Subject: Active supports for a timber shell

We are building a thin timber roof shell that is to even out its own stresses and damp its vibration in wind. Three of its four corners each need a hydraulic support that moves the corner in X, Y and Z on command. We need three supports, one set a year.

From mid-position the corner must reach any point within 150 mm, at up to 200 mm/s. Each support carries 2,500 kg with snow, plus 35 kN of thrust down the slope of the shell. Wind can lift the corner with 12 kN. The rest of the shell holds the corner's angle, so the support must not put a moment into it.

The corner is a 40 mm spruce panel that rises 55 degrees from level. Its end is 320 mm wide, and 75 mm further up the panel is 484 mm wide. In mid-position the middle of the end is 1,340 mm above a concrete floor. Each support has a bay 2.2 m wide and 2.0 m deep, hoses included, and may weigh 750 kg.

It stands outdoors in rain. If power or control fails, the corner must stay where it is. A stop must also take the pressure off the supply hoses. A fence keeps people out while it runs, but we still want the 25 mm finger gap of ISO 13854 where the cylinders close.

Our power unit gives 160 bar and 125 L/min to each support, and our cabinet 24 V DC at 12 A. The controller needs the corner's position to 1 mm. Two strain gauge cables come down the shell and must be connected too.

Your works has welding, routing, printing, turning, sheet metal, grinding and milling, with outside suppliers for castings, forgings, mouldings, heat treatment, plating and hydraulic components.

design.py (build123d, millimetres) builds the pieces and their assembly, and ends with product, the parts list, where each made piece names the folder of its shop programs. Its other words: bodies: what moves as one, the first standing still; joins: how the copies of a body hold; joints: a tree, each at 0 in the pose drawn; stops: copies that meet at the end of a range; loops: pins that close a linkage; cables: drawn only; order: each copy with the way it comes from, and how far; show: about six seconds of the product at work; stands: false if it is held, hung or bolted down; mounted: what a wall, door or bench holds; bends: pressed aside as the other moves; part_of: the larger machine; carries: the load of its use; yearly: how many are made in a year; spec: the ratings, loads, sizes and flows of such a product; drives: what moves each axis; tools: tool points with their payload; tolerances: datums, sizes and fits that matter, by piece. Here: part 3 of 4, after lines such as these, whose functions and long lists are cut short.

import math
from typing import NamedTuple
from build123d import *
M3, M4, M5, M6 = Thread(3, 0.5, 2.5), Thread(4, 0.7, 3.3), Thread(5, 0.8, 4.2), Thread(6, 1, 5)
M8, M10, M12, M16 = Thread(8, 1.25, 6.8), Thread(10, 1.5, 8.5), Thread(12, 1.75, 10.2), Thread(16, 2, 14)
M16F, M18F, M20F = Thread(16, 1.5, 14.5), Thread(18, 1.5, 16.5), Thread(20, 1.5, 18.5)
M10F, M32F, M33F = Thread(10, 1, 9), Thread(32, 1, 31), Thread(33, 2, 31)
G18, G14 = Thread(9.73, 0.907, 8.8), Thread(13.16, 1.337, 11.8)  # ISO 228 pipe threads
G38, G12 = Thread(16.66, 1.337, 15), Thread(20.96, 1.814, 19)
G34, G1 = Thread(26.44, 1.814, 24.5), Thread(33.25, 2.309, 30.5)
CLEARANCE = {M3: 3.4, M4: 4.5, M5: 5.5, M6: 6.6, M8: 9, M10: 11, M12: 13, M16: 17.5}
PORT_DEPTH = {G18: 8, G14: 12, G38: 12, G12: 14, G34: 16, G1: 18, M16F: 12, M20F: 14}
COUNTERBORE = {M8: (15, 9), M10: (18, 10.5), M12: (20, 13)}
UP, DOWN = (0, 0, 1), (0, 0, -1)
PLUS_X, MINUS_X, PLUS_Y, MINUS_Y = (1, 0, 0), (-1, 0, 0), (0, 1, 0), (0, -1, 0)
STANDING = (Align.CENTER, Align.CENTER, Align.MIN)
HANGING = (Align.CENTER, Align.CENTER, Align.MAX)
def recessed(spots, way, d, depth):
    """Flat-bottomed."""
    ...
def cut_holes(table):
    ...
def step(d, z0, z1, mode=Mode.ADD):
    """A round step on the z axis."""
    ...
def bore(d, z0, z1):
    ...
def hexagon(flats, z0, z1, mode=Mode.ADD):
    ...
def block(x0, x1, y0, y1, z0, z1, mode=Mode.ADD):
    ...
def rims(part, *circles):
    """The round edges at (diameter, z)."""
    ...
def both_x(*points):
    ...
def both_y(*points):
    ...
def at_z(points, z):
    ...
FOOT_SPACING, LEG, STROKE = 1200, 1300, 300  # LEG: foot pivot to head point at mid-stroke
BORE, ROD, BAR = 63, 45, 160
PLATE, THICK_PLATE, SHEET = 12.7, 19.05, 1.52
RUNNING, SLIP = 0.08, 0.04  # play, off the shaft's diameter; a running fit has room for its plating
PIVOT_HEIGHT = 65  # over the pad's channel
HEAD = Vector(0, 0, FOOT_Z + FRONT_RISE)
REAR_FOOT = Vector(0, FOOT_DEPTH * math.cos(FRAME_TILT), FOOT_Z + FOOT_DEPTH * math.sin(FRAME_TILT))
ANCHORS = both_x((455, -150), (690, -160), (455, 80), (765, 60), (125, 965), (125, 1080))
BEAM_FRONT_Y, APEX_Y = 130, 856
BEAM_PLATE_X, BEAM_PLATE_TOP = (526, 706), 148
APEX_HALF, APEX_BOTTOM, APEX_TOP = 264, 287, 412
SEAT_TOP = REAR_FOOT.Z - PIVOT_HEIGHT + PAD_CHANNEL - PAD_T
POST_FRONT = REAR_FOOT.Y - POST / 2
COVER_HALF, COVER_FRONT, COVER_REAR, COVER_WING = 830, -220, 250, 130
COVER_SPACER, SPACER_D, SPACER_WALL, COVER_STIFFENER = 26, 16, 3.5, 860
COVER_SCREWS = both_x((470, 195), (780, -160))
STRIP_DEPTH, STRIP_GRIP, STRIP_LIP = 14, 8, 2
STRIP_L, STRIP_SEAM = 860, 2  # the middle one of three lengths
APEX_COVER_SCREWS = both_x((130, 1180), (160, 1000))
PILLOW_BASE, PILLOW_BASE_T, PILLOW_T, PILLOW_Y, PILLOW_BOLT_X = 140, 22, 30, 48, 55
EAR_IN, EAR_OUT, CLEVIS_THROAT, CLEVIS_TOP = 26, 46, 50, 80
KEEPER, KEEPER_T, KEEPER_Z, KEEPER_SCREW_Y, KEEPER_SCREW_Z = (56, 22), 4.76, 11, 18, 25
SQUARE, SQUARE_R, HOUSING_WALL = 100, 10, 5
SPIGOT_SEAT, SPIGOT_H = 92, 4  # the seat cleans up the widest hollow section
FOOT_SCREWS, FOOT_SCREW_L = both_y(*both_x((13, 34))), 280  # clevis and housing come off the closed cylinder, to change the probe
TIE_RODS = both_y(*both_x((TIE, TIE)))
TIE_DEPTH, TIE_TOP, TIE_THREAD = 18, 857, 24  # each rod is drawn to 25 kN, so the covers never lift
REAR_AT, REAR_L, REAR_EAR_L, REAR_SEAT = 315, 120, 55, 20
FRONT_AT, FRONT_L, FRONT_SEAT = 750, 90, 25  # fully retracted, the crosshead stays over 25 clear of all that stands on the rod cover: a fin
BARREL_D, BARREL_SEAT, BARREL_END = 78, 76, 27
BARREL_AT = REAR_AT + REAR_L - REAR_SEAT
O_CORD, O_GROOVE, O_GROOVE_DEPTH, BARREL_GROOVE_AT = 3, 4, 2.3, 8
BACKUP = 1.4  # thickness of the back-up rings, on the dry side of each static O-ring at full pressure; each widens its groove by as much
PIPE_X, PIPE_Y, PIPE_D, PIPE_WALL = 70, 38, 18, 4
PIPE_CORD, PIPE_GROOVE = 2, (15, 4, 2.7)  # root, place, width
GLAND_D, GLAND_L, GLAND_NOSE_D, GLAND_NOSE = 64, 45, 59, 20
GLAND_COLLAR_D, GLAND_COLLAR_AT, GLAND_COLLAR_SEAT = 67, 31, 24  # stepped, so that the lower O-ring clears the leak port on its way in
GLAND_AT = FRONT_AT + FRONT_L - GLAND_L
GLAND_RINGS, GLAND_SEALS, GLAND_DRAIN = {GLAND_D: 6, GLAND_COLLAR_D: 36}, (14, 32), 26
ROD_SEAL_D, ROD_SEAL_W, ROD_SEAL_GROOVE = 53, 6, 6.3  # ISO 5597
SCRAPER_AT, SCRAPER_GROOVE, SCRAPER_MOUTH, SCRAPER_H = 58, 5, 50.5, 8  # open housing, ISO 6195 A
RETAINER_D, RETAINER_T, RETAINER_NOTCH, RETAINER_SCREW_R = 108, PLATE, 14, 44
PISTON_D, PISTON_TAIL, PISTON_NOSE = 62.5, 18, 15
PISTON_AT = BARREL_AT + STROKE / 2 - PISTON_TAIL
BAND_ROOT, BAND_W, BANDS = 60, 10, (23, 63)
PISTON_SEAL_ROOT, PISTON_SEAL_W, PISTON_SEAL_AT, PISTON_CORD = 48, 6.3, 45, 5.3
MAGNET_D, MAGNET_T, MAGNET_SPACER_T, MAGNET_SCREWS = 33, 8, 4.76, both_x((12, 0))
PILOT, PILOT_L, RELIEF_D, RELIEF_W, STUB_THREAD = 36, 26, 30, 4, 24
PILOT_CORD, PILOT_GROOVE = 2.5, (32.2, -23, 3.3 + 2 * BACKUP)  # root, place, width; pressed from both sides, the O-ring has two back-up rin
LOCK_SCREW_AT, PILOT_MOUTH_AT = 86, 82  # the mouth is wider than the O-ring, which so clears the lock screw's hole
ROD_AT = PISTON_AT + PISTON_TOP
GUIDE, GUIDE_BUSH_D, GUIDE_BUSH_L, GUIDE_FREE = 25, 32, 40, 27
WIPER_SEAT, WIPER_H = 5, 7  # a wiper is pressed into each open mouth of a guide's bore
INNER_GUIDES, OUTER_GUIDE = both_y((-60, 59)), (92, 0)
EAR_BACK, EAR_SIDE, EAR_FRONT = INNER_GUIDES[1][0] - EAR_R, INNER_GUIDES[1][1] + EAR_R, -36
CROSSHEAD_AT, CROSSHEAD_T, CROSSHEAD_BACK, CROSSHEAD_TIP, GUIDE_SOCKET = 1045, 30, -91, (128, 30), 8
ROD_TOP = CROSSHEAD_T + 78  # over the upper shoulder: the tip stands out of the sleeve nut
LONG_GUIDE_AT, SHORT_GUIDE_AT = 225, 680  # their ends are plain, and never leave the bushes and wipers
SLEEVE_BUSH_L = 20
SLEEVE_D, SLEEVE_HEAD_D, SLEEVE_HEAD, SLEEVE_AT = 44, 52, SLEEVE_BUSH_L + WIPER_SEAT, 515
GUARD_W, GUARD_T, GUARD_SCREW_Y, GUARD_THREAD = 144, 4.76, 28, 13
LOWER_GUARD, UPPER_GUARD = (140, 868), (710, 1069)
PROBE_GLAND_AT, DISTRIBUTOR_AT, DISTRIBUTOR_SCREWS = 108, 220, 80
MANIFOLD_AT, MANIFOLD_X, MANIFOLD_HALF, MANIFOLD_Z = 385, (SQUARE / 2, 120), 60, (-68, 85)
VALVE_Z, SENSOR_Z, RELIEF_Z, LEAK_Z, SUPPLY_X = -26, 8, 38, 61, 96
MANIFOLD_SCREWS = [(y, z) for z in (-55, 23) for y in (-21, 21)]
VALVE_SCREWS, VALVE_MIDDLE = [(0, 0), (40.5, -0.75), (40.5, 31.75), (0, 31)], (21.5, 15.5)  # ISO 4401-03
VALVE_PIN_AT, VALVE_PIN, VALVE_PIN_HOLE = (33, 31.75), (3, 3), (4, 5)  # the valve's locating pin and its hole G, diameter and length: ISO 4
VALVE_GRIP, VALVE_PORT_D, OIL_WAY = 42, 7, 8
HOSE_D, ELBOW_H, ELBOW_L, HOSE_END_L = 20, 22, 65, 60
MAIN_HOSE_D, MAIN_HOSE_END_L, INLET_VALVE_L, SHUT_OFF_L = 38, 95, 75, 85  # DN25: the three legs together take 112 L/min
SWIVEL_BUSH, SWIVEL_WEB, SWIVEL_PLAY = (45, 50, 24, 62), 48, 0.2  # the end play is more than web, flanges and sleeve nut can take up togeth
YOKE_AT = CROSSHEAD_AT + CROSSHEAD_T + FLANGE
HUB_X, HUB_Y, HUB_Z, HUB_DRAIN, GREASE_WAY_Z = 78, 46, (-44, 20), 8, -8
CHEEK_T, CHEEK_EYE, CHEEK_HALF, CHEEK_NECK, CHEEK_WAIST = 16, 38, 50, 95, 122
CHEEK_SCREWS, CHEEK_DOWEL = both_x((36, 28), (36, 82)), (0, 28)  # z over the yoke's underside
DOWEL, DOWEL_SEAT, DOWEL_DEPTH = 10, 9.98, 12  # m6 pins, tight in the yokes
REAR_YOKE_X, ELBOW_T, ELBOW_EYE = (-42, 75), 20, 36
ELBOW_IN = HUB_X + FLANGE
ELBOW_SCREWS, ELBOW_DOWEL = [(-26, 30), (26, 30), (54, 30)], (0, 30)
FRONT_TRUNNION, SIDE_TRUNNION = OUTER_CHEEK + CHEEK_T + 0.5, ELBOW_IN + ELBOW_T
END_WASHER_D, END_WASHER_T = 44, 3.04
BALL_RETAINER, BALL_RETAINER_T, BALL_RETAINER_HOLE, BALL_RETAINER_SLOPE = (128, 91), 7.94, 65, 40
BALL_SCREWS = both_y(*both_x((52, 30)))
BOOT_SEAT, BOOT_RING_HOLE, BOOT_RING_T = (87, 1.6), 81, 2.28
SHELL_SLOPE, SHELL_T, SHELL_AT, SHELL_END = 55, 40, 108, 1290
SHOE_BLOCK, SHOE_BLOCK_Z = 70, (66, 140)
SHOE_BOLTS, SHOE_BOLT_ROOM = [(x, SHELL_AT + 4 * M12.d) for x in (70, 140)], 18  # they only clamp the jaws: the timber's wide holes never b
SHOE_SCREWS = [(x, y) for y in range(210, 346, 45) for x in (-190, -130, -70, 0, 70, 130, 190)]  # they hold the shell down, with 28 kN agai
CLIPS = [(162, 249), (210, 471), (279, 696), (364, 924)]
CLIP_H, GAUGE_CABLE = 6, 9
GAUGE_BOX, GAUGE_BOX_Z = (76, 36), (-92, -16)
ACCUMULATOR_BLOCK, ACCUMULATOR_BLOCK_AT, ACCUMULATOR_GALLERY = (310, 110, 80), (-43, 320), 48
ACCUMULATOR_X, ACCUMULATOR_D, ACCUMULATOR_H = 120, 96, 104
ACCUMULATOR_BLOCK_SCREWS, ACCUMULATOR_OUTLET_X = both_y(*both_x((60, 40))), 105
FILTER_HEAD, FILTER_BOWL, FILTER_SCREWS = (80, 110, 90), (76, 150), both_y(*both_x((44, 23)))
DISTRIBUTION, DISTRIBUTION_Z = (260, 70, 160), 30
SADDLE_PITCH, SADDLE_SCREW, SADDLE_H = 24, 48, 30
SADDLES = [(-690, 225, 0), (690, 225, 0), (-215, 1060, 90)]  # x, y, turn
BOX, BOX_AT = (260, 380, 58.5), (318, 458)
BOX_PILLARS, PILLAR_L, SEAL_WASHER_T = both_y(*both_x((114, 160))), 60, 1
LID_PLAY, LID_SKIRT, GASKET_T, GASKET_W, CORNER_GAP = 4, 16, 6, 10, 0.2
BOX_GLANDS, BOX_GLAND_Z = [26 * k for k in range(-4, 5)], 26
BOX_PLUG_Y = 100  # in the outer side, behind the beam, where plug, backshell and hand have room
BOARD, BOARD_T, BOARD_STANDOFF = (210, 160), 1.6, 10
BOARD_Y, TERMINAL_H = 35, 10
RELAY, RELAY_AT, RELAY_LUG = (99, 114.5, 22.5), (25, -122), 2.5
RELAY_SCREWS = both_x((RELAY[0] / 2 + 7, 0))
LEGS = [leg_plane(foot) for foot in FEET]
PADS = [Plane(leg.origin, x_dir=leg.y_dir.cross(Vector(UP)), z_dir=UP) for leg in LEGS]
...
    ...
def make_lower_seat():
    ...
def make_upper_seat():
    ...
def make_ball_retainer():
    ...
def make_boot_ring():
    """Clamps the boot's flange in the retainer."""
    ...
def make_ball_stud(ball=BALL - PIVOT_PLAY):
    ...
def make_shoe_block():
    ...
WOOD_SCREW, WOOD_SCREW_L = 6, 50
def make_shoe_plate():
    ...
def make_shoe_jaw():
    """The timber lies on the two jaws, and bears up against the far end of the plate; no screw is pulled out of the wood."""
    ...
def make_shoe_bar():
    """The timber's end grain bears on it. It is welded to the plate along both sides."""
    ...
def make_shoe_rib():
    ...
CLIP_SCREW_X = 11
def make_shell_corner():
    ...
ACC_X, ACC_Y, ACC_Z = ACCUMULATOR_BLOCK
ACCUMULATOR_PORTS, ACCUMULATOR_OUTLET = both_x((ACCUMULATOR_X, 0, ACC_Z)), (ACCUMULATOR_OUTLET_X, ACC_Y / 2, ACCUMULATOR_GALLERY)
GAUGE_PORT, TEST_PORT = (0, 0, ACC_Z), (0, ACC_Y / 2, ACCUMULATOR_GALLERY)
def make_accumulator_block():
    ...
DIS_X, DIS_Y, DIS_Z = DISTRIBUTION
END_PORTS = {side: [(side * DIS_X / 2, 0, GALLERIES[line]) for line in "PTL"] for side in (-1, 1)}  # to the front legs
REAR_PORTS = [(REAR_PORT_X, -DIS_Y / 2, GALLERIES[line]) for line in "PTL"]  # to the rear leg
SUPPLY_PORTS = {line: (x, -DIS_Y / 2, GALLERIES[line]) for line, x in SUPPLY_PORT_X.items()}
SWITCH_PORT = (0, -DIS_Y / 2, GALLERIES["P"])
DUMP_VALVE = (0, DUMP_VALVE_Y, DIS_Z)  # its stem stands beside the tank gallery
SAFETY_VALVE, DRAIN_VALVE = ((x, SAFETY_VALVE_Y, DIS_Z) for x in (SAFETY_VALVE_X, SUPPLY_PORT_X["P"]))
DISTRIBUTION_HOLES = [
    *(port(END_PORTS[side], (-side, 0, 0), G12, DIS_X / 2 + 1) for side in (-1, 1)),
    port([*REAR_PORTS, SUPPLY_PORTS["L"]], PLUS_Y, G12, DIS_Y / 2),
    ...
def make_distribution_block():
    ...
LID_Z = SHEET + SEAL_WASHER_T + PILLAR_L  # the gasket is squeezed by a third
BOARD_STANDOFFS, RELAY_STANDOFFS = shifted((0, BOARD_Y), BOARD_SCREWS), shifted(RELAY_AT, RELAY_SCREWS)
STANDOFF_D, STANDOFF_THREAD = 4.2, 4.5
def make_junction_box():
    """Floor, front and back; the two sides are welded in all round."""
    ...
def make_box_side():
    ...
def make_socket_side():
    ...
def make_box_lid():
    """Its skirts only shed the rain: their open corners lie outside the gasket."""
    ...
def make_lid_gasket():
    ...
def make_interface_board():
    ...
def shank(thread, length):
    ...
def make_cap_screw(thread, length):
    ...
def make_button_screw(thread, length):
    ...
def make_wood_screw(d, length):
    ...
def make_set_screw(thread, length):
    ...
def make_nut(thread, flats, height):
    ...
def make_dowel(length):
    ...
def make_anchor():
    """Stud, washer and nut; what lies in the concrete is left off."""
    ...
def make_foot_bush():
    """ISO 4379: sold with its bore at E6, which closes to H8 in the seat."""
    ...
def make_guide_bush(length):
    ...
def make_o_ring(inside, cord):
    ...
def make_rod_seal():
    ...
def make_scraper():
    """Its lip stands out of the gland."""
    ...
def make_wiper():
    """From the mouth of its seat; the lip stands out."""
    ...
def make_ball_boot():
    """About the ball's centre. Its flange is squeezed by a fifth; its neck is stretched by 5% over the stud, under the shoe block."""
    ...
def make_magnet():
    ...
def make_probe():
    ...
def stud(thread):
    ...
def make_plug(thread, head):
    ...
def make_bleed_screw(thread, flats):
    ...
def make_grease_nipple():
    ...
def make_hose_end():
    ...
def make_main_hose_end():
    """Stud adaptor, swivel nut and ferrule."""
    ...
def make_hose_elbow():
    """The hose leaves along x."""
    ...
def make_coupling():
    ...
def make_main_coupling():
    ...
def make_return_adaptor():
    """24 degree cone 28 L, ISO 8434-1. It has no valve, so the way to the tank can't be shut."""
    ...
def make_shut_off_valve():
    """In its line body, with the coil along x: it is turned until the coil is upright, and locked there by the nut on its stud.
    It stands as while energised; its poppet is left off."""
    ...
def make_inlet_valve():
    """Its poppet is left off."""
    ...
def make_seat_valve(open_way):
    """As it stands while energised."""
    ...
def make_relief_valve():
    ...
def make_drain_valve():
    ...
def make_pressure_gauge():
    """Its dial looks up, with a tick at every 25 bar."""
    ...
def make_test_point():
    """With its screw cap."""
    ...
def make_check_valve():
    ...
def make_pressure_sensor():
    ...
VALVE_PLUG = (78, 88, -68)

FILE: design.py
def make_servo_valve():
    """x stands off the manifold; the spool lies along y."""
    with BuildPart() as part:
        block(0, VALVE_GRIP, -45, 45, -24, 24)
        with Locations((23, 40, 0)):
            Cylinder(20, 200, rotation=(90, 0, 0))
        block(VALVE_GRIP, 108, 34, 142, -32, 32)
        fillet(part.edges().filter_by(Axis.Y).group_by(Axis.X)[-1], 8)
        with Locations(VALVE_PLUG):
            Cylinder(13, -32 - VALVE_PLUG[2], align=STANDING)
        with Locations(Plane(Vector(on_valve_face(*VALVE_PIN_AT)) - Vector(MANIFOLD_X[1], 0, VALVE_Z), z_dir=MINUS_X)):
            Cylinder(VALVE_PIN[0] / 2, VALVE_PIN[1], align=STANDING)
        cut_holes([recessed([Vector(on_valve_face(*xy)) - Vector(MANIFOLD_X[1], 0, VALVE_Z) for xy in VALVE_SCREWS], PLUS_X, CLEARANCE[M5], VALVE_GRIP + 8)])
    return part.part


DISTRIBUTOR_T, DISTRIBUTOR_PLUG, DISTRIBUTOR_PORTS = 20, 48, [20 * k for k in range(-3, 4)]


def make_distributor():
    """With its plugs and the trunk's moulded outlet; x along the leg."""
    with BuildPart() as part:
        with BuildSketch():
            RectangleRounded(2 * DISTRIBUTOR_SCREWS + 16, 32, 6)
        extrude(amount=DISTRIBUTOR_T)
        with Locations(*((x, 0, 0) for x in DISTRIBUTOR_PORTS)):
            Cylinder(7.5, DISTRIBUTOR_PLUG, align=STANDING)
        cut_holes([recessed(both_x((DISTRIBUTOR_SCREWS, 0, 0)), UP, CLEARANCE[M4], DISTRIBUTOR_T)])
    return part.part


CABLE_GLAND_H = 25


def make_cable_gland():
    with BuildPart() as part:
        step(M16F.d, -8, 0)
        hexagon(19, 0, 3.5)
        step(15.2, 3.5, 5.5)
        step(21.2, 5.5, CABLE_GLAND_H)
        chamfer(rims(part, (21.2, CABLE_GLAND_H)), 3)
        bore(9, -8, CABLE_GLAND_H)
    return part.part


SOCKET_THREAD, SOCKET_NUT = 8, 4


def make_cabinet_socket():
    """MIL-DTL-38999/24, shell 17: its flange and O-ring bear on the wall's inner face."""
    with BuildPart() as part:
        step(25, -10, 0)
        step(44.5, -2.2, 0)
        step(M32F.d, 0, SOCKET_THREAD)
        step(30, SOCKET_THREAD, 22.5)
        bore(25, 10, 22.5)
    return part.part


def make_standoff():
    with BuildPart() as part:
        step(STANDOFF_D, 0, BOARD_STANDOFF)
        bore(M3.d, BOARD_STANDOFF - STANDOFF_THREAD, BOARD_STANDOFF)
    return part.part


def make_pillar():
    with BuildPart() as part:
        shank(M6, 10)
        hexagon(10, 0, PILLAR_L)
        bore(M6.d, PILLAR_L - 14, PILLAR_L)
    return part.part


def make_accumulator():
    with BuildPart() as part:
        step(ACCUMULATOR_D, 12, ACCUMULATOR_H)
        fillet(part.edges().filter_by(GeomType.CIRCLE), 34)
        hexagon(32, 0, 16)
        step(16, ACCUMULATOR_H - 2, ACCUMULATOR_H + 8)
        stud(G12)
    return part.part


FILTER_X, FILTER_HALF, FILTER_TOP = -FILTER_HEAD[0] / 2, FILTER_HEAD[1] / 2, FILTER_HEAD[2] / 2
FILTER_PORT = PORT_DEPTH[G1] + 2


def make_filter():
    """Its flange lies at x = 0, and the bowl unscrews toward minus x."""
    with BuildPart() as part:
        with Locations(Plane((-FILTER_HEAD[0], 0, 0), z_dir=MINUS_X)):
            Cylinder(FILTER_BOWL[0] / 2, FILTER_BOWL[1], align=STANDING)
        fillet(part.edges().group_by(Axis.X)[0], 14)
        block(-FILTER_HEAD[0], 0, -FILTER_HALF, FILTER_HALF, -FILTER_TOP, FILTER_TOP)
        cut_holes([recessed([(FILTER_X, FILTER_HALF, 0)], MINUS_Y, G1.d, FILTER_PORT), recessed([(FILTER_X, 0, FILTER_TOP)], DOWN, G14.d, 14),
                   recessed([(0, 0, 0)], MINUS_X, G34.core, FILTER_PORT), recessed([(0, y, z) for y, z in FILTER_SCREWS], MINUS_X, CLEARANCE[M8], FILTER_HEAD[0])])
    return part.part


def make_safety_relay():
    """Lies on its side, with its terminals toward plus y."""
    with BuildPart() as part:
        Box(*RELAY, align=STANDING)
        Box(2 * RELAY_SCREWS[1][0] + 10, 12, RELAY_LUG, align=STANDING)
        cut_holes([recessed(at_z(RELAY_SCREWS, 0), UP, CLEARANCE[M3], RELAY_LUG)])
    return part.part


def make_indicator():
    with BuildPart() as part:
        step(38, 0, 22)
        fillet(rims(part, (38, 22)), 6)
        stud(G14)
    return part.part


def make_saddle():
    """Holds three hoses that run along x."""
    with BuildPart() as part:
        Box(30, 2 * SADDLE_SCREW + 20, SADDLE_H, align=STANDING)
        with Locations(*((0, k * SADDLE_PITCH, HOSE_D / 2 + 1) for k in (-1, 0, 1))):
            Cylinder(HOSE_D / 2 + 0.5, 30, rotation=(0, 90, 0), mode=Mode.SUBTRACT)
            Box(30, HOSE_D - 2, HOSE_D, align=HANGING, mode=Mode.SUBTRACT)
        cut_holes([recessed(both_y((0, SADDLE_SCREW, 0)), UP, CLEARANCE[M8], SADDLE_H)])
    return part.part


def make_clip():
    """The cable runs along y."""
    with BuildPart() as part:
        with Locations((0, 0, CLIP_H)):
            Cylinder(CLIP_H + 1, 12, rotation=(90, 0, 0))
        split(bisect_by=Plane.XY)
        block(-CLIP_SCREW_X - 6, 0, -6, 6, 0, 4)
        with Locations((0, 0, CLIP_H)):
            Cylinder(GAUGE_CABLE / 2 + 0.3, 12, rotation=(90, 0, 0), mode=Mode.SUBTRACT)
        with Locations((-CLIP_SCREW_X, 0, 4)):
            CounterSinkHole(2.2, 4, depth=4, counter_sink_angle=90)
    return part.part


GAUGE_BOX_LUG = 6
GAUGE_PLUGS = [((24, -GAUGE_BOX[1] / 2, GAUGE_BOX_Z[1]), UP), ((GAUGE_BOX[0] / 2, -GAUGE_BOX[1] / 2, -66), PLUS_X), ((-GAUGE_BOX[0] / 2, -GAUGE_BOX[1] / 2, -66), MINUS_X)]
GAUGE_PLUG_L = 16


def make_gauge_box():
    """Hangs by its lug on the hub's front trunnion."""
    with BuildPart() as part:
        block(-GAUGE_BOX[0] / 2, GAUGE_BOX[0] / 2, -GAUGE_BOX[1], 0, *GAUGE_BOX_Z)
        fillet(part.edges().filter_by(Axis.Y), 14)
        block(-12, 12, -GAUGE_BOX_LUG, 0, GAUGE_BOX_Z[1], 12)
        with Locations(*(Plane(Vector(spot) - Vector(way), z_dir=way) for spot, way in GAUGE_PLUGS)):
            Cylinder(7.5, GAUGE_PLUG_L + 1, align=STANDING)
        cut_holes([recessed([(0, 0, 0)], MINUS_Y, CLEARANCE[M8], GAUGE_BOX_LUG)])
    return part.part


# ---------------------------------------------------------------- where the copies stand

PLACES = {}  # piece: [(body, leg or None, place)]


def facing(spot, out, across=None):
    """A place at spot whose z points along out."""
    return Plane(spot, x_dir=across, z_dir=out).location


def mouths(holes, sunk=0, across=None):
    return [facing(Vector(spot) + Vector(holes.way) * sunk, -Vector(holes.way), across) for spot in holes.spots]


def stand(piece, body, frame, *places, leg=None):
    PLACES.setdefault(piece, []).extend((body, leg, frame * place) for place in places or [Location()])


def at(z, points=((0, 0),), way=UP):
    return [facing((x, y, z), way, PLUS_X) for x, y in points]


WORLD, ON_HUB = Location(), Pos(HEAD)
ON_SHELL, ON_BOX = SHELL.location, Pos(*BOX_AT, PLATE)
ON_ACCUMULATOR_BLOCK = Pos(*ACCUMULATOR_BLOCK_AT, PLATE)
ON_DISTRIBUTION = Pos(0, POST_FRONT - DIS_Y / 2, DISTRIBUTION_Z)
COVER_Z = PLATE + COVER_SPACER

stand("Base plate", "frame", WORLD)
stand("Anchor", "frame", WORLD, *at(PLATE, ANCHORS))
stand("Beam plate", "frame", WORLD, *(facing(spot, MINUS_Y, PLUS_X) for spot in both_x((sum(BEAM_PLATE_X) / 2, BEAM_FRONT_Y, PLATE))))
stand("Side beam", "frame", WORLD, beam_plane(-1).location * Pos(0, 0, BEAM_L) * Rot(0, 180, 0), beam_plane(1).location)
stand("Apex plate", "frame", WORLD, facing((0, APEX_Y + THICK_PLATE, APEX_BOTTOM), MINUS_Y, PLUS_X))
stand("Post", "frame", Pos(0, REAR_FOOT.Y, PLATE))
stand("Seat plate", "frame", Pos(0, REAR_FOOT.Y, SEAT_TOP - THICK_PLATE))
stand("Cover spacer", "frame", WORLD, *at(PLATE, COVER_SCREWS))
stand("Front cover", "frame", Pos(0, 0, COVER_Z))
stand("Cover screw", "frame", WORLD, *at(COVER_Z + SHEET, COVER_SCREWS))
ON_STRIP = Pos(0, COVER_FRONT + STRIP_GRIP - STRIP_DEPTH, PLATE)
stand("Edge strip", "frame", ON_STRIP)
stand("End strip", "frame", ON_STRIP, *at(0, both_x(((STRIP_L + END_STRIP_L) / 2 + STRIP_SEAM, 0))))
stand("Apex spacer", "frame", WORLD, *at(SEAT_TOP, APEX_COVER_SCREWS))
stand("Apex cover", "frame", Pos(0, APEX_Y, APEX_TOP))
stand("Apex screw", "frame", WORLD, *at(APEX_TOP + SHEET, APEX_COVER_SCREWS))
stand("Hose saddle", "frame", WORLD, *(Pos(x, y, PLATE) * Rot(0, 0, turn) for x, y, turn in SADDLES))
stand("Saddle screw", "frame", WORLD, *at(PLATE + SADDLE_H, SADDLE_SCREWS))

stand("Accumulator block", "frame", ON_ACCUMULATOR_BLOCK)

stand("Accumulator block screw", "frame", ON_ACCUMULATOR_BLOCK, *at(ACC_Z - COUNTERBORE[M8][1], ACCUMULATOR_BLOCK_SCREWS))
stand("Accumulator", "frame", ON_ACCUMULATOR_BLOCK, *map(Pos, ACCUMULATOR_PORTS))
stand("End plug", "frame", ON_ACCUMULATOR_BLOCK, facing((ACC_X / 2, 0, ACCUMULATOR_GALLERY), PLUS_X))
ON_FILTER = ON_ACCUMULATOR_BLOCK * Pos(-ACC_X / 2, 0, ACCUMULATOR_GALLERY)
stand("Filter", "frame", ON_FILTER)
stand("Filter screw", "frame", ON_FILTER, *(facing((-FILTER_HEAD[0], y, z), MINUS_X) for y, z in FILTER_SCREWS))
stand("Filter indicator", "frame", ON_FILTER, Pos(FILTER_X, 0, FILTER_TOP))
stand("Inlet valve", "frame", ON_FILTER, facing((FILTER_X, FILTER_HALF, 0), PLUS_Y, PLUS_X))
ON_SHUT_OFF = ON_FILTER * facing((FILTER_X, FILTER_HALF + INLET_VALVE_L, 0), PLUS_Y, UP)
stand("Shut-off valve", "frame", ON_SHUT_OFF)
stand("Main coupling", "frame", ON_SHUT_OFF, Pos(0, 0, SHUT_OFF_L))
stand("Pressure gauge", "frame", ON_ACCUMULATOR_BLOCK, Pos(GAUGE_PORT))
stand("Test point", "frame", ON_ACCUMULATOR_BLOCK, facing(TEST_PORT, PLUS_Y, PLUS_X))
stand("Distribution block", "frame", ON_DISTRIBUTION)
stand("Distribution screw", "frame", ON_DISTRIBUTION, *mouths(DISTRIBUTION_HOLES[-1], COUNTERBORE[M8][1]))
ON_DUMP_VALVE = ON_DISTRIBUTION * facing(DUMP_VALVE, UP, MINUS_Y)
stand("Dump valve", "frame", ON_DUMP_VALVE)
stand("Safety valve", "frame", ON_DISTRIBUTION, Pos(SAFETY_VALVE))
stand("Drain valve", "frame", ON_DISTRIBUTION, Pos(DRAIN_VALVE))
stand("Pressure switch", "frame", ON_DISTRIBUTION, facing(SWITCH_PORT, MINUS_Y, PLUS_X))
stand("Coupling", "frame", ON_DISTRIBUTION, facing(SUPPLY_PORTS["L"], MINUS_Y, PLUS_X))
stand("Return adaptor", "frame", ON_DISTRIBUTION, facing(SUPPLY_PORTS["T"], MINUS_Y, PLUS_X))
stand("Hose end", "frame", ON_DISTRIBUTION, *(facing(spot, (side, 0, 0)) for side in (-1, 1) for spot in END_PORTS[side]), *(facing(spot, MINUS_Y) for spot in REAR_PORTS))
stand("Main hose end", "frame", ON_ACCUMULATOR_BLOCK, facing(ACCUMULATOR_OUTLET, PLUS_Y, PLUS_X))
stand("Main hose end", "frame", ON_DISTRIBUTION, facing(SUPPLY_PORTS["P"], MINUS_Y, PLUS_X))

stand("Junction box", "frame", ON_BOX)
stand("Socket side", "frame", ON_BOX, facing((BOX[0] / 2 - SHEET, 0, 0), PLUS_X, PLUS_Y))
stand("Box side", "frame", ON_BOX, facing((-BOX[0] / 2, 0, 0), PLUS_X, PLUS_Y))
stand("Standoff", "frame", ON_BOX, *at(0, BOARD_STANDOFFS + RELAY_STANDOFFS))
stand("Safety relay", "frame", ON_BOX, Pos(*RELAY_AT, BOARD_STANDOFF))
stand("Relay screw", "frame", ON_BOX, *at(BOARD_STANDOFF + RELAY_LUG, RELAY_STANDOFFS))
stand("Pillar washer", "frame", ON_BOX, *at(SHEET + SEAL_WASHER_T, BOX_PILLARS, DOWN))
stand("Pillar", "frame", ON_BOX, *at(SHEET + SEAL_WASHER_T, BOX_PILLARS))
stand("Interface board", "frame", ON_BOX, Pos(0, BOARD_Y, BOARD_STANDOFF))
stand("Board screw", "frame", ON_BOX, *at(BOARD_STANDOFF + BOARD_T, BOARD_STANDOFFS))
stand("Box gland", "frame", ON_BOX, *(facing((x, BOX[1] / 2, BOX_GLAND_Z), PLUS_Y, UP) for x in BOX_GLANDS))
stand("Gland nut", "frame", ON_BOX, *(facing((x, BOX[1] / 2 - SHEET, BOX_GLAND_Z), MINUS_Y, UP) for x in BOX_GLANDS))
stand("Cabinet socket", "frame", ON_BOX, facing((BOX[0] / 2 - SHEET, BOX_PLUG_Y, BOX_GLAND_Z), PLUS_X, PLUS_Y))
stand("Socket nut", "frame", ON_BOX, facing((BOX[0] / 2, BOX_PLUG_Y, BOX_GLAND_Z), PLUS_X, PLUS_Y))
stand("Lid gasket", "frame", ON_BOX, Pos(0, 0, LID_Z - GASKET_T))
stand("Box lid", "frame", ON_BOX, Pos(0, 0, LID_Z))
stand("Lid washer", "frame", ON_BOX, *at(LID_Z + SHEET + SEAL_WASHER_T, BOX_PILLARS, DOWN))
stand("Lid screw", "frame", ON_BOX, *at(LID_Z + SHEET + SEAL_WASHER_T, BOX_PILLARS))


def stand_leg(n, leg, pad):
    def on(body, frame):
        return lambda piece, *places: stand(piece, body, frame, *places, leg=n)

    foot = on("frame", pad.location)
    foot("Foot pad", Pos(0, 0, -PIVOT_HEIGHT - PAD_FLOOR))
    foot("Pillow block", *(facing((0, s * (PILLOW_Y + PILLOW_T), 0), (0, -s, 0), (s, 0, 0)) for s in (-1, 1)))
    foot("Pillow bush", *(facing((0, s * PILLOW_Y, 0), (0, -s, 0)) for s in (-1, 1)))
    foot("Pillow bolt", *at(PILLOW_BASE_T - PIVOT_HEIGHT, PILLOW_BOLTS))

    cross = on(f"cross {n}", leg.location)
    cross("Cross", Rot(90, 0, 0))
    cross("Cross bush", *(facing((s * CROSS_FACE, 0, 0), (s, 0, 0)) for s in (-1, 1)))

    cylinder = on(f"cylinder {n}", leg.location)
    cylinder("Clevis")
    cylinder("Foot pin", facing((0, 0, 0), PLUS_X, UP))
    cylinder("Keeper", facing((EAR_OUT, 0, KEEPER_Z), PLUS_X, PLUS_Y))
    cylinder("Keeper screw", *mouths(CLEVIS_HOLES[-1], -KEEPER_T))
    cylinder("Foot screw", *at(FOOT_SCREW_AT, FOOT_SCREWS, DOWN))
    cylinder("Tie rod", *at(TIE_AT, TIE_RODS))
    cylinder("Probe housing", *at(CLEVIS_TOP))
    cylinder("Probe gland", facing((SQUARE / 2, 0, PROBE_GLAND_AT), PLUS_X))
    cylinder("Distributor", facing((SQUARE / 2, 0, DISTRIBUTOR_AT), PLUS_X, UP))
    cylinder("Distributor screw", *(Pos(0, 0, CLEVIS_TOP) * place for place in mouths(HOUSING_HOLES[1], -DISTRIBUTOR_T)))
    cylinder("Rear cover", *at(REAR_AT))
    cylinder("Position probe", *at(REAR_AT - SPIGOT_H))
    cylinder("Rear guide bush", *at(REAR_AT + REAR_L - WIPER_SEAT - GUIDE_BUSH_L, INNER_GUIDES))
    cylinder("Rear wiper", *at(REAR_AT + REAR_L, INNER_GUIDES), *at(REAR_AT + REAR_L - REAR_EAR_L, INNER_GUIDES, DOWN))
    cylinder("Barrel", *at(BARREL_AT))
    cylinder("Barrel ring", *(Pos(0, 0, BARREL_AT + z + O_GROOVE / 2) for z in BARREL_GROOVES))
    cylinder("Barrel backup", *(Pos(0, 0, BARREL_AT + z) for z in BARREL_BACKUPS))
    cylinder("Rod cover", *at(FRONT_AT))
    cylinder("Front guide bush", *at(FRONT_AT + FRONT_L - WIPER_SEAT - GUIDE_BUSH_L, INNER_GUIDES))
    cylinder("Front wiper", *at(FRONT_AT + FRONT_L, INNER_GUIDES), *at(FRONT_AT, INNER_GUIDES, DOWN))
    cylinder("Bleed screw", *(Pos(0, 0, FRONT_AT) * mouths(holes[0], across=UP)[0] for holes in (ROD_PORT, LEAK_PORT)))
    cylinder("Pipe", *at(PIPE_AT, both_y((PIPE_X, PIPE_Y))))
    cylinder("Pipe ring", *(Pos(x, y, PIPE_AT + z + PIPE_GROOVE[2] / 2) for x, y, _ in PIPE_PORTS for z in PIPE_GROOVES))
    cylinder("Pipe backup", *(Pos(x, y, PIPE_AT + z) for x, y, _ in PIPE_PORTS for z in PIPE_BACKUPS))
    cylinder("Guide sleeve", *at(SLEEVE_AT, [OUTER_GUIDE]))
    cylinder("Sleeve bush", *at(SLEEVE_AT + SLEEVE_SHOULDER, [OUTER_GUIDE]))
    cylinder("Sleeve wiper", *at(SLEEVE_AT + SLEEVE_L, [OUTER_GUIDE]))
    cylinder("Gland", Pos(0, 0, GLAND_AT) * Rot(0, 0, -math.degrees(PIPE_ANGLE)))
    cylinder("Gland ring", *at(GLAND_AT + GLAND_RINGS[GLAND_D] + O_GROOVE / 2))
    cylinder("Gland backup", *at(GLAND_AT + GLAND_RINGS[GLAND_D] + O_GROOVE))
    cylinder("Collar ring", *at(GLAND_AT + GLAND_RINGS[GLAND_COLLAR_D] + O_GROOVE / 2))
    cylinder("Rod seal", *(Pos(0, 0, GLAND_AT + z + ROD_SEAL_GROOVE - ROD_SEAL_W) for z in GLAND_SEALS))
    cylinder("Scraper", *at(GLAND_AT + SCRAPER_AT))
    cylinder("Retainer", *at(FRONT_AT + FRONT_L))
    cylinder("Gland screw", *at(FRONT_AT + FRONT_L + RETAINER_T, RETAINER_SCREWS))
    cylinder("Tie washer", *at(FRONT_AT + FRONT_L, TIE_RODS))
    cylinder("Tie nut", *at(FRONT_AT + FRONT_L + 2.5, TIE_RODS))
    cylinder("Lower guard", facing((EAR_BACK, 0, LOWER_GUARD[0]), MINUS_X, MINUS_Y))
    cylinder("Lower guard screw", *(facing(spot, MINUS_X) for z in LOWER_GUARD_SCREWS for spot in guard_screws(EAR_BACK - GUARD_T, z)))

    manifold = on(f"cylinder {n}", leg.location * Pos(0, 0, MANIFOLD_AT))
    sides = lambda z, across: [facing(*manifold_side(s, z)[0], (0, s, 0), across) for s in (-1, 1)]
    manifold("Manifold")
    manifold("Port ring", facing((MANIFOLD_X[0] + COVER_PORT_RECESS[1] / 2, 0, SENSOR_Z), MINUS_X))
    manifold("Manifold screw", *(facing((MANIFOLD_X[1] - COUNTERBORE[M8][1], y, z), PLUS_X) for y, z in MANIFOLD_SCREWS))
    manifold("Gallery plug", *(place for holes in MANIFOLD_PLUGS for place in mouths(holes)))
    manifold("Check valve", facing(CHECK_VALVE, PLUS_Y, PLUS_X))
    manifold("Seat valve", *sides(VALVE_Z, DOWN))
    manifold("Pressure sensor", *sides(SENSOR_Z, PLUS_X))
    manifold("Relief valve", *sides(RELIEF_Z, PLUS_X))
    manifold("Servo valve", Pos(MANIFOLD_X[1], 0, VALVE_Z))
    manifold("Valve screw", *(facing(Vector(on_valve_face(*xy)) + Vector(VALVE_GRIP, 0, 0), PLUS_X) for xy in VALVE_SCREWS))
    manifold("Hose elbow", *(facing(spot, PLUS_X, UP) for spot in HOSE_PORTS))

    rod = on(f"rod {n}", leg.location)
    rod("Piston", *at(PISTON_AT))
    rod("Guide band", *(Pos(0, 0, PISTON_AT + z + 0.1) for z in BANDS))
    rod("Piston ring", *at(PISTON_AT + PISTON_SEAL_AT + PISTON_SEAL_W / 2))
    rod("Piston seal", *at(PISTON_AT + PISTON_SEAL_AT + 0.1))
    rod("Magnet spacer", *at(PISTON_AT + PISTON_TAIL - MAGNET_SPACER_T))
    rod("Magnet", *at(PISTON_AT + PISTON_TAIL - MAGNET_SPACER_T - MAGNET_T))
    rod("Magnet screw", *at(PISTON_AT + PISTON_TAIL - MAGNET_SPACER_T - MAGNET_T, MAGNET_SCREWS, DOWN))
    rod("Lock screw", facing(((PILOT - SLIP) / 2 + 6, 0, PISTON_AT + LOCK_SCREW_AT), PLUS_X))
    rod("Piston rod", *at(ROD_AT))
    rod("Pilot ring", *at(ROD_AT + PILOT_GROOVE[1] + PILOT_GROOVE[2] / 2))
    rod("Pilot backup", *(Pos(0, 0, ROD_AT + PILOT_GROOVE[1] + z) for z in (0, PILOT_GROOVE[2] - BACKUP)))
    rod("Rod bleed screw", *at(CROSSHEAD_AT + ROD_TOP))
    rod("Crosshead", *at(CROSSHEAD_AT))
    rod("Long guide rod", *at(LONG_GUIDE_AT, INNER_GUIDES))
    rod("Short guide rod", *at(SHORT_GUIDE_AT, [OUTER_GUIDE]))
    rod("Guide screw", *at(CROSSHEAD_AT + CROSSHEAD_T - COUNTERBORE[M10][1], GUIDES))
    rod("Sleeve nut", *at(CROSSHEAD_AT + CROSSHEAD_T))
    rod("Upper guard", facing((CROSSHEAD_BACK, 0, UPPER_GUARD[0]), MINUS_X, MINUS_Y))
    rod("Upper guard screw", *(facing(spot, MINUS_X) for spot in guard_screws(CROSSHEAD_BACK - GUARD_T, *UPPER_GUARD_SCREWS)))

    fork = on(f"fork {n}", leg.location * Pos(0, 0, YOKE_AT))
    eye = LEG - YOKE_AT
    fork("Swivel bush", *at(0, way=DOWN), *at(SWIVEL_WEB))
    if n < 3:
        sides = [(y, (0, math.copysign(1, y), 0)) for y in YOKE_SIDES]
        fork("Front yoke")
        fork("Cheek", *(facing((0, y, eye), out, (-out[1], 0, 0)) for y, out in sides))
        fork("Cheek bush", *(facing((0, y, eye), -Vector(out)) for y, out in sides))
        fork("Cheek screw", *(facing((x, y + out[1] * (CHEEK_T - COUNTERBORE[M10][1]), z), out) for y, out in sides for x, z in CHEEK_SCREWS))
        fork("Cheek dowel", *(facing((CHEEK_DOWEL[0], y - out[1] * DOWEL_DEPTH, CHEEK_DOWEL[1]), out) for y, out in sides))
    else:
        fork("Rear yoke")
        fork("Elbow", *(facing((0, y, eye), MINUS_Y, PLUS_X) for y in (-ELBOW_IN, ELBOW_IN + ELBOW_T)))
        fork("Elbow bush", *(facing((0, s * ELBOW_IN, eye), (0, -s, 0)) for s in (-1, 1)))
        fork("Elbow screw", *(facing((x, s * (ELBOW_IN + ELBOW_T), z), (0, s, 0)) for s in (-1, 1) for x, z in ELBOW_SCREWS))
        fork("Elbow dowel", *(facing((ELBOW_DOWEL[0], s * (ELBOW_IN - DOWEL_DEPTH), ELBOW_DOWEL[1]), (0, s, 0)) for s in (-1, 1)))


for number, planes in enumerate(zip(LEGS, PADS), 1):
    stand_leg(number, *planes)

ON_GAUGE_BOX = ON_HUB * Pos(0, -FRONT_TRUNNION - END_WASHER_T, 0)
stand("Hub", "hub", ON_HUB)
stand("Lower seat", "hub", ON_HUB)
stand("Upper seat", "hub", ON_HUB)
stand("Ball retainer", "hub", ON_HUB, *at(HUB_Z[1]))
stand("Ball boot", "hub", ON_HUB)
stand("Boot ring", "hub", ON_HUB, *at(HUB_Z[1] + BALL_RETAINER_T))
stand("Retainer screw", "hub", ON_HUB, *at(HUB_Z[1] + BALL_RETAINER_T + BOOT_RING_T, BALL_SCREWS))
stand("Grease nipple", "hub", ON_HUB, facing(GREASE_PORT, PLUS_X))
stand("End washer", "hub", ON_HUB, *(facing((0, s * FRONT_TRUNNION, 0), (0, s, 0)) for s in (-1, 1)))
stand("End screw", "hub", ON_HUB, facing((0, FRONT_TRUNNION + END_WASHER_T, 0), PLUS_Y))
stand("Gauge box", "hub", ON_GAUGE_BOX)
stand("Gauge box screw", "hub", ON_GAUGE_BOX, facing((0, -GAUGE_BOX_LUG, 0), MINUS_Y))
stand("Ball stud", "shell", ON_HUB)
stand("Shoe block", "shell", ON_HUB, *at(SHOE_BLOCK_Z[0]))
stand("Stud screw", "shell", ON_HUB, *at(SHOE_BLOCK_Z[1]))
stand("Shoe rib", "shell", ON_HUB, *(facing((x, 0, 0), MINUS_X, MINUS_Y) for x in (-SHOE_BLOCK / 2, SHOE_BLOCK / 2 + PLATE)))
stand("Shoe plate", "shell", ON_SHELL, *at(-SHELL_T / 2 - PLATE))
stand("Shoe bar", "shell", ON_SHELL, facing((0, SHELL_AT, 0), MINUS_Y, PLUS_X))
stand("Shell corner", "shell", ON_SHELL)
stand("Shoe screw", "shell", ON_SHELL, *at(-SHELL_T / 2 - PLATE, SHOE_SCREWS, DOWN))
stand("Shoe jaw", "shell", ON_SHELL, facing((0, 0, SHELL_T / 2 + PLATE), DOWN, MINUS_X), *at(SHELL_T / 2))
stand("Shoe bolt", "shell", ON_SHELL, *at(-SHELL_T / 2 - PLATE, both_x(*SHOE_BOLTS), DOWN))
stand("Cable clip", "shell", ON_SHELL, *at(SHELL_T / 2, CLIPS))
stand("Clip screw", "shell", ON_SHELL, *at(SHELL_T / 2 + 4, shifted((-CLIP_SCREW_X, 0), CLIPS)))


def copies(piece, shape):
    return [place * shape for _, _, place in PLACES[piece]]


if __name__ == "__main__":
    foot_bush, head_bush = make_foot_bush(), make_cheek_bush()
    guide_bush, wiper, seal_washer = make_guide_bush(GUIDE_BUSH_L), make_wiper(), make_ring(6.7, 10, SEAL_WASHER_T)
    assembly = Compound(children=[
        *copies("Base plate", make_base_plate()),  # Base plate
        *copies("Anchor", make_anchor()),  # Anchor
        *copies("Foot pad", make_foot_pad()),  # Foot pad
        *copies("Beam plate", make_beam_plate()),  # Beam plate
        *copies("Side beam", make_side_beam()),  # Side beam
        *copies("Apex plate", make_apex_plate()),  # Apex plate
        *copies("Post", make_post()),  # Post
        *copies("Seat plate", make_seat_plate()),  # Seat plate
        *copies("Cover spacer", make_cover_spacer()),  # Cover spacer
        *copies("Front cover", make_front_cover()),  # Front cover
        *copies("Cover screw", make_button_screw(M8, 40)),  # Cover screw
        *copies("Edge strip", make_edge_strip()),  # Edge strip
        *copies("End strip", make_end_strip()),  # End strip
        *copies("Apex spacer", make_apex_spacer()),  # Apex spacer
        *copies("Apex cover", make_apex_cover()),  # Apex cover
        *copies("Apex screw", make_cap_screw(M8, 100)),  # Apex screw
        *copies("Hose saddle", make_saddle()),  # Hose saddle
        *copies("Saddle screw", make_cap_screw(M8, 40)),  # Saddle screw
        *copies("Accumulator block", make_accumulator_block()),  # Accumulator block
        *copies("Accumulator block screw", make_cap_screw(M8, 80)),  # Accumulator block screw
        *copies("Accumulator", make_accumulator()),  # Accumulator
        *copies("End plug", make_plug(G34, 32)),  # End plug
        *copies("Filter", make_filter()),  # Filter
        *copies("Filter screw", make_cap_screw(M8, 100)),  # Filter screw
        *copies("Filter indicator", make_indicator()),  # Filter indicator
        *copies("Inlet valve", make_inlet_valve()),  # Inlet valve
        *copies("Main coupling", make_main_coupling()),  # Main coupling
        *copies("Shut-off valve", make_shut_off_valve()),  # Shut-off valve
        *copies("Pressure gauge", make_pressure_gauge()),  # Pressure gauge
        *copies("Test point", make_test_point()),  # Test point
        *copies("Return adaptor", make_return_adaptor()),  # Return adaptor
        *copies("Coupling", make_coupling()),  # Coupling
        *copies("Distribution block", make_distribution_block()),  # Distribution block
        *copies("Distribution screw", make_cap_screw(M8, 70)),  # Distribution screw
        *copies("Dump valve", make_seat_valve(open_way=False)),  # Dump valve
        *copies("Safety valve", make_relief_valve()),  # Safety valve
        *copies("Drain valve", make_drain_valve()),  # Drain valve
        *copies("Pressure switch", make_pressure_sensor()),  # Pressure switch
        *copies("Hose end", make_hose_end()),  # Hose end
        *copies("Main hose end", make_main_hose_end()),  # Main hose end
        *copies("Junction box", make_junction_box()),  # Junction box
        *copies("Socket side", make_socket_side()),  # Socket side
        *copies("Box side", make_box_side()),  # Box side
        *copies("Standoff", make_standoff()),  # Standoff
        *copies("Safety relay", make_safety_relay()),  # Safety relay
        *copies("Relay screw", make_cap_screw(M3, 6)),  # Relay screw
        *copies("Pillar washer", seal_washer),  # Pillar washer
        *copies("Pillar", make_pillar()),  # Pillar
        *copies("Interface board", make_interface_board()),  # Interface board
        *copies("Board screw", make_cap_screw(M3, 5)),  # Board screw
        *copies("Box gland", make_cable_gland()),  # Box gland
        *copies("Gland nut", make_nut(M16F, 19, 4)),  # Gland nut
        *copies("Cabinet socket", make_cabinet_socket()),  # Cabinet socket
        *copies("Socket nut", make_nut(M32F, 36.5, SOCKET_NUT)),  # Socket nut
        *copies("Lid gasket", make_lid_gasket()),  # Lid gasket
        *copies("Box lid", make_box_lid()),  # Box lid
        *copies("Lid washer", seal_washer),  # Lid washer
        *copies("Lid screw", make_button_screw(M6, 12)),  # Lid screw
        *copies("Pillow block", make_pillow_block()),  # Pillow block
        *copies("Pillow bush", foot_bush),  # Pillow bush
        *copies("Pillow bolt", make_cap_screw(M16, 40)),  # Pillow bolt
        *copies("Cross", make_cross()),  # Cross
        *copies("Cross bush", foot_bush),  # Cross bush
        *copies("Clevis", make_clevis()),  # Clevis
        *copies("Foot pin", make_foot_pin()),  # Foot pin
        *copies("Keeper", make_keeper()),  # Keeper
        *copies("Keeper screw", make_cap_screw(M6, 16)),  # Keeper screw
        *copies("Foot screw", make_cap_screw(M12, FOOT_SCREW_L)),  # Foot screw
        *copies("Tie rod", make_tie_rod()),  # Tie rod
        *copies("Probe housing", make_probe_housing()),  # Probe housing
        *copies("Probe gland", make_cable_gland()),  # Probe gland
        *copies("Distributor", make_distributor()),  # Distributor
        *copies("Distributor screw", make_cap_screw(M4, 25)),  # Distributor screw
        *copies("Rear cover", make_rear_cover()),  # Rear cover
        *copies("Position probe", make_probe()),  # Position probe
        *copies("Rear guide bush", guide_bush),  # Rear guide bush
        *copies("Rear wiper", wiper),  # Rear wiper
        *copies("Barrel", make_barrel()),  # Barrel
        *copies("Barrel ring", make_o_ring(71, O_CORD)),  # Barrel ring
        *copies("Barrel backup", make_ring(BARREL_SEAT - 2 * O_GROOVE_DEPTH, BARREL_SEAT - RUNNING, BACKUP)),  # Barrel backup
        *copies("Rod cover", make_rod_cover()),  # Rod cover
        *copies("Front guide bush", guide_bush),  # Front guide bush
        *copies("Front wiper", wiper),  # Front wiper
        *copies("Bleed screw", make_bleed_screw(G18, 14)),  # Bleed screw
        *copies("Pipe", make_pipe()),  # Pipe
        *copies("Pipe ring", make_o_ring(PIPE_GROOVE[0], PIPE_CORD)),  # Pipe ring
        *copies("Pipe backup", make_ring(PIPE_GROOVE[0], PIPE_D - RUNNING, BACKUP)),  # Pipe backup
        *copies("Guide sleeve", make_guide_sleeve()),  # Guide sleeve
        *copies("Sleeve bush", make_guide_bush(SLEEVE_BUSH_L)),  # Sleeve bush
        *copies("Sleeve wiper", wiper),  # Sleeve wiper
        *copies("Gland", make_gland()),  # Gland
        *copies("Gland ring", make_o_ring(59, O_CORD)),  # Gland ring
        *copies("Gland backup", make_ring(GLAND_D - 2 * O_GROOVE_DEPTH, GLAND_D - RUNNING, BACKUP)),  # Gland backup
        *copies("Collar ring", make_o_ring(62, O_CORD)),  # Collar ring
        *copies("Rod seal", make_rod_seal()),  # Rod seal
        *copies("Scraper", make_scraper()),  # Scraper
        *copies("Retainer", make_retainer()),  # Retainer
        *copies("Gland screw", make_cap_screw(M8, 25)),  # Gland screw
        *copies("Tie washer", make_ring(13, 24, 2.5)),  # Tie washer
        *copies("Tie nut", make_nut(M12, 18, 10.8)),  # Tie nut
        *copies("Lower guard", make_lower_guard()),  # Lower guard
        *copies("Lower guard screw", make_button_screw(M6, 16)),  # Lower guard screw
        *copies("Manifold", make_manifold()),  # Manifold
        *copies("Port ring", make_o_ring(12, 2)),  # Port ring
        *copies("Manifold screw", make_cap_screw(M8, 80)),  # Manifold screw
        *copies("Gallery plug", make_plug(G38, 22)),  # Gallery plug
        *copies("Check valve", make_check_valve()),  # Check valve
        *copies("Seat valve", make_seat_valve(open_way=True)),  # Seat valve
        *copies("Pressure sensor", make_pressure_sensor()),  # Pressure sensor
        *copies("Relief valve", make_relief_valve()),  # Relief valve
        *copies("Servo valve", make_servo_valve()),  # Servo valve
        *copies("Valve screw", make_cap_screw(M5, 50)),  # Valve screw
        *copies("Hose elbow", make_hose_elbow()),  # Hose elbow
        *copies("Piston", make_piston()),  # Piston

        *copies("Guide band", make_ring(BAND_ROOT, BORE - RUNNING, BAND_W - 0.2)),  # Guide band
        *copies("Piston ring", make_o_ring(47.5, PISTON_CORD)),  # Piston ring
        *copies("Piston seal", make_ring(57.2, BORE + 0.9, PISTON_SEAL_W - 0.2)),  # Piston seal
        *copies("Magnet spacer", make_magnet_spacer()),  # Magnet spacer
        *copies("Magnet", make_magnet()),  # Magnet
        *copies("Magnet screw", make_cap_screw(M4, 20)),  # Magnet screw
        *copies("Lock screw", make_set_screw(M6, 6)),  # Lock screw
        *copies("Piston rod", make_piston_rod()),  # Piston rod
        *copies("Pilot ring", make_o_ring(32, PILOT_CORD)),  # Pilot ring
        *copies("Pilot backup", make_ring(PILOT_GROOVE[0], PILOT - SLIP, BACKUP)),  # Pilot backup
        *copies("Rod bleed screw", make_bleed_screw(M16F, 21)),  # Rod bleed screw
        *copies("Crosshead", make_crosshead()),  # Crosshead
        *copies("Long guide rod", make_long_guide_rod()),  # Long guide rod
        *copies("Short guide rod", make_short_guide_rod()),  # Short guide rod
        *copies("Guide screw", make_cap_screw(M10, 30)),  # Guide screw
        *copies("Sleeve nut", make_sleeve_nut()),  # Sleeve nut
        *copies("Upper guard", make_upper_guard()),  # Upper guard
        *copies("Upper guard screw", make_button_screw(M6, 16)),  # Upper guard screw
        *copies("Swivel bush", make_swivel_bush()),  # Swivel bush
        *copies("Front yoke", make_front_yoke()),  # Front yoke
        *copies("Cheek", make_cheek()),  # Cheek
        *copies("Cheek bush", head_bush),  # Cheek bush
        *copies("Cheek screw", make_cap_screw(M10, 20)),  # Cheek screw
        *copies("Cheek dowel", make_dowel(28)),  # Cheek dowel
        *copies("Rear yoke", make_rear_yoke()),  # Rear yoke
        *copies("Elbow", make_elbow()),  # Elbow
        *copies("Elbow bush", head_bush),  # Elbow bush
        *copies("Elbow screw", make_cap_screw(M10, 35)),  # Elbow screw
        *copies("Elbow dowel", make_dowel(32)),  # Elbow dowel
        *copies("Hub", make_hub()),  # Hub
        *copies("Lower seat", make_lower_seat()),  # Lower seat
        *copies("Upper seat", make_upper_seat()),  # Upper seat
        *copies("Ball retainer", make_ball_retainer()),  # Ball retainer
        *copies("Ball boot", make_ball_boot()),  # Ball boot
        *copies("Boot ring", make_boot_ring()),  # Boot ring
        *copies("Retainer screw", make_button_screw(M10, 25)),  # Retainer screw
        *copies("Grease nipple", make_grease_nipple()),  # Grease nipple
        *copies("End washer", make_end_washer()),  # End washer
        *copies("End screw", make_button_screw(M8, 16)),  # End screw
        *copies("Gauge box", make_gauge_box()),  # Gauge box
        *copies("Gauge box screw", make_cap_screw(M8, 20)),  # Gauge box screw
        *copies("Ball stud", make_ball_stud()),  # Ball stud
        *copies("Shoe block", make_shoe_block()),  # Shoe block
        *copies("Stud screw", make_cap_screw(M16, 45)),  # Stud screw
        *copies("Shoe rib", make_shoe_rib()),  # Shoe rib
        *copies("Shoe plate", make_shoe_plate()),  # Shoe plate
        *copies("Shoe bar", make_shoe_bar()),  # Shoe bar
        *copies("Shell corner", make_shell_corner()),  # Shell corner
        *copies("Shoe screw", make_wood_screw(WOOD_SCREW, WOOD_SCREW_L)),  # Shoe screw
        *copies("Shoe jaw", make_shoe_jaw()),  # Shoe jaw
        *copies("Shoe bolt", make_cap_screw(M12, 65)),  # Shoe bolt
        *copies("Cable clip", make_clip()),  # Cable clip
        *copies("Clip screw", make_wood_screw(4, 25)),  # Clip screw
    ])


# ---------------------------------------------------------------- pieces

S355, C45, CRMO, SHAFT = "structural steel S355", "steel C45", "alloy steel 42CrMo4", "stainless steel 420"
STAINLESS, ALUMINIUM, BRONZE, DC01 = "stainless steel 304", "aluminium 6061-T6", "phosphor bronze", "steel DC01"
FRAME_PAINT, DARK_PAINT, LEG_PAINT, VALVE_PAINT, BOX_PAINT = "#8e9db3 paint", "#45474c paint", "#a3a4aa paint", "#9db0ba paint", "#b9c6d4 paint"
ZINC, NICKEL, BRIGHT = "zinc steel", "nickel", "aluminium"


def thread_at(thread, start, end, male):
    return {"male": male, "d": thread.d, "pitch": thread.pitch, "from": list(start), "to": list(end)}


def outside(thread, z0, z1):
    return thread_at(thread, (0, 0, z0), (0, 0, z1), True)


def inside(thread, z0, z1):
    return thread_at(thread, (0, 0, z0), (0, 0, z1), False)


def threads_of(table):
    return [thread_at(h.thread, spot, Vector(spot) + Vector(h.way) * h.thread_depth, False) for h in table if h.thread for spot in h.spots]


def made(names, material, finish, *threads):
    names = names.split(", ")
    return {name: {"folder": names[0].lower().replace(" ", "_"), "material": material, "finish": finish, **({"threads": list(threads)} if threads else {})} for name in names}


def bought(names, what, finish=None, material=None, grams=None, *threads):
    words = {"finish": finish, "material": material, "grams": grams, "threads": list(threads)}
    return {name: {"bought": what, **{k: v for k, v in words.items() if v}} for name in names.split(", ")}


def screwed_in(names, what, grams, thread, finish=ZINC):
    return bought(names, what, finish, "steel", grams, outside(thread, 0, -PORT_DEPTH[thread]))


PIECES = {
    **made("Base plate", S355, DARK_PAINT), **made("Foot pad", S355, FRAME_PAINT), **made("Beam plate", S355, FRAME_PAINT),
    **made("Side beam", S355, FRAME_PAINT), **made("Apex plate", S355, FRAME_PAINT), **made("Post", S355, DARK_PAINT), **made("Seat plate", S355, FRAME_PAINT),
    **made("Front cover", STAINLESS, "stainless steel"), **made("Apex cover", STAINLESS, "stainless steel"),
    **made("Cover spacer", STAINLESS, "stainless steel"), **made("Apex spacer", STAINLESS, "stainless steel"), **made("Edge strip", "rubber EPDM", "black rubber"),
    **made("Accumulator block", ALUMINIUM, BRIGHT), **made("Distribution block", ALUMINIUM, BRIGHT),
    **made("Junction box", DC01, BOX_PAINT), **made("Socket side", DC01, BOX_PAINT), **made("Box side", DC01, BOX_PAINT), **made("Box lid", DC01, BOX_PAINT),
    **made("Lid gasket", "foam", "black foam"), **made("Interface board", "FR4", "green plastic"),
    **made("Pillow block", S355, ZINC), **made("Cross", CRMO, NICKEL), **made("Foot pin", CRMO, "chrome"), **made("Keeper", STAINLESS, "stainless steel"),
    **made("Clevis", S355, VALVE_PAINT), **made("Probe housing", S355, LEG_PAINT),
    **made("Tie rod", CRMO, ZINC, outside(M12, 0, TIE_DEPTH + 3), outside(M12, TIE_L, TIE_L - TIE_THREAD)),
    **made("Rear cover", C45, VALVE_PAINT, *threads_of(REAR_COVER_HOLES)), **made("Barrel", S355, LEG_PAINT), **made("Rod cover", C45, ZINC), **made("Gland", BRONZE, "bronze"), **made("Retainer", S355, ZINC),
    **made("Piston", CRMO, "steel", inside(M33F, *PISTON_THREAD[::-1])), **made("Magnet spacer", ALUMINIUM, BRIGHT),
    **made("Piston rod", CRMO, "chrome", outside(M33F, *ROD_LOWER_THREAD), outside(M33F, *ROD_UPPER_THREAD[::-1])),
    **made("Manifold", C45, VALVE_PAINT), **made("Pipe", S355, ZINC), **made("Crosshead", C45, NICKEL),
    **made("Long guide rod", SHAFT, "chrome"), **made("Short guide rod", SHAFT, "chrome"), **made("Guide sleeve", ALUMINIUM, BRIGHT),
    **made("Lower guard", ALUMINIUM, DARK_PAINT), **made("Upper guard", ALUMINIUM, DARK_PAINT),
    **made("Sleeve nut", CRMO, NICKEL, inside(M33F, 0, NUT_HEX_AT[1])), **made("Front yoke", ALUMINIUM, BRIGHT), **made("Rear yoke", ALUMINIUM, BRIGHT),
    **made("Cheek", C45, ZINC), **made("Elbow", CRMO, ZINC), **made("Hub", CRMO, NICKEL), **made("End washer", STAINLESS, "stainless steel"), **made("Boot ring", STAINLESS, "stainless steel"),
    **made("Lower seat", BRONZE, "bronze"), **made("Upper seat", BRONZE, "bronze"), **made("Ball retainer", CRMO, ZINC), **made("Ball stud", CRMO, "chrome"),
    **made("Shoe block", S355, ZINC), **made("Shoe plate", S355, ZINC), **made("Shoe bar", S355, ZINC), **made("Shoe rib", S355, ZINC), **made("Shoe jaw", S355, ZINC),
    **made("Shell corner", "plywood", "spruce"),
    **made("Cheek bush, Elbow bush", BRONZE, "bronze"), **made("Swivel bush", BRONZE, "bronze"),
    **made("End strip", "rubber EPDM", "black rubber"),
    **bought("Anchor", "bonded anchor M20 with nut and washer", ZINC, "steel", 180),
    **bought("Cover screw", "ISO7380 M8x40", ZINC), **bought("Apex screw, Filter screw", "ISO4762 M8x100", ZINC), **bought("Saddle screw", "ISO4762 M8x40", ZINC),
    **bought("Relay screw", "ISO4762 M3x6", ZINC), **bought("Distribution screw", "ISO4762 M8x70", ZINC), **bought("Manifold screw, Accumulator block screw", "ISO4762 M8x80", ZINC),
    **bought("Board screw", "ISO4762 M3x5", ZINC), **bought("Lid screw", "ISO7380 M6x12", ZINC), **bought("Lower guard screw, Upper guard screw", "ISO7380 M6x16", ZINC),
    **bought("Pillow bolt", "ISO4762 M16x40", ZINC), **bought("Keeper screw", "ISO4762 M6x16", ZINC), **bought("Distributor screw", "ISO4762 M4x25", ZINC),
    **bought("Valve screw", "ISO4762 M5x50", ZINC), **bought("Magnet screw", "ISO4762 M4x20", "stainless steel", STAINLESS), **bought("Lock screw", "ISO4026 M6x6", ZINC),
    **bought("Guide screw", "ISO4762 M10x30", ZINC), **bought("Cheek screw", "ISO4762 M10x20", ZINC), **bought("Elbow screw", "ISO4762 M10x35", ZINC),
    **bought("Retainer screw", "ISO7380 M10x25", ZINC), **bought("Gauge box screw", "ISO4762 M8x20", ZINC), **bought("Stud screw", "ISO4762 M16x45", ZINC),
    **bought("Foot screw", "ISO4762 M12x280", ZINC), **bought("Gland screw", "ISO4762 M8x25", ZINC), **bought("End screw", "ISO7380 M8x16", ZINC), **bought("Shoe bolt", "ISO4762 M12x65", ZINC),
    **bought("Tie washer", "ISO7089 M12"), **bought("Tie nut", "ISO4032 M12"),
    **bought("Cheek dowel", "dowel pin with internal thread, ISO 8735 10 m6 x 28", "steel", "steel", 15), **bought("Elbow dowel", "dowel pin with internal thread, ISO 8735 10 m6 x 32", "steel", "steel", 17),
    **bought("Shoe screw", "WOOD 6x50"), **bought("Clip screw", "WOOD 4x25"), **bought("Box gland, Probe gland", "GLAND M16"),
    **bought("Barrel ring", "O-ring 71 x 3, NBR 90 Shore A", "black rubber", "rubber NBR", 2.1), **bought("Gland ring", "O-ring 59 x 3, NBR 90 Shore A", "black rubber", "rubber NBR", 1.7),
    **bought("Pilot ring", "O-ring 32 x 2.5, NBR 90 Shore A", "black rubber", "rubber NBR", 0.7), **bought("Pipe ring", "O-ring 15 x 2, NBR 90 Shore A", "black rubber", "rubber NBR", 0.2),
    **bought("Port ring", "ORING 12x2", material="rubber NBR"), **bought("Piston ring", "ORING 47.5x5.3", material="rubber NBR"), **bought("Collar ring", "ORING 62x3", material="rubber NBR"),
    **bought("Piston seal", "piston seal 63, polyurethane slide ring", "#2a52b8 plastic", "TPU", 5),
    **bought("Rod seal", "rod seal 45 x 53 x 6, polyurethane", "#2a52b8 plastic", "TPU", 4),
    **bought("Scraper", "scraper seal 45 x 53 x 5/8, ISO 6195 A, polyurethane", "black rubber", "TPU", 4),
    **bought("Ball boot", "ball joint boot 42 x 86 x 40, with flange and a spring ring in its neck", "black rubber", "rubber CR", 25),
    "Guide band": {"bought": "guide band 9.8 x 1.5, bronze-filled PTFE strip", "finish": "#2c8fa3 plastic", "material": "PTFE", "grams": 9, "flexible": True},
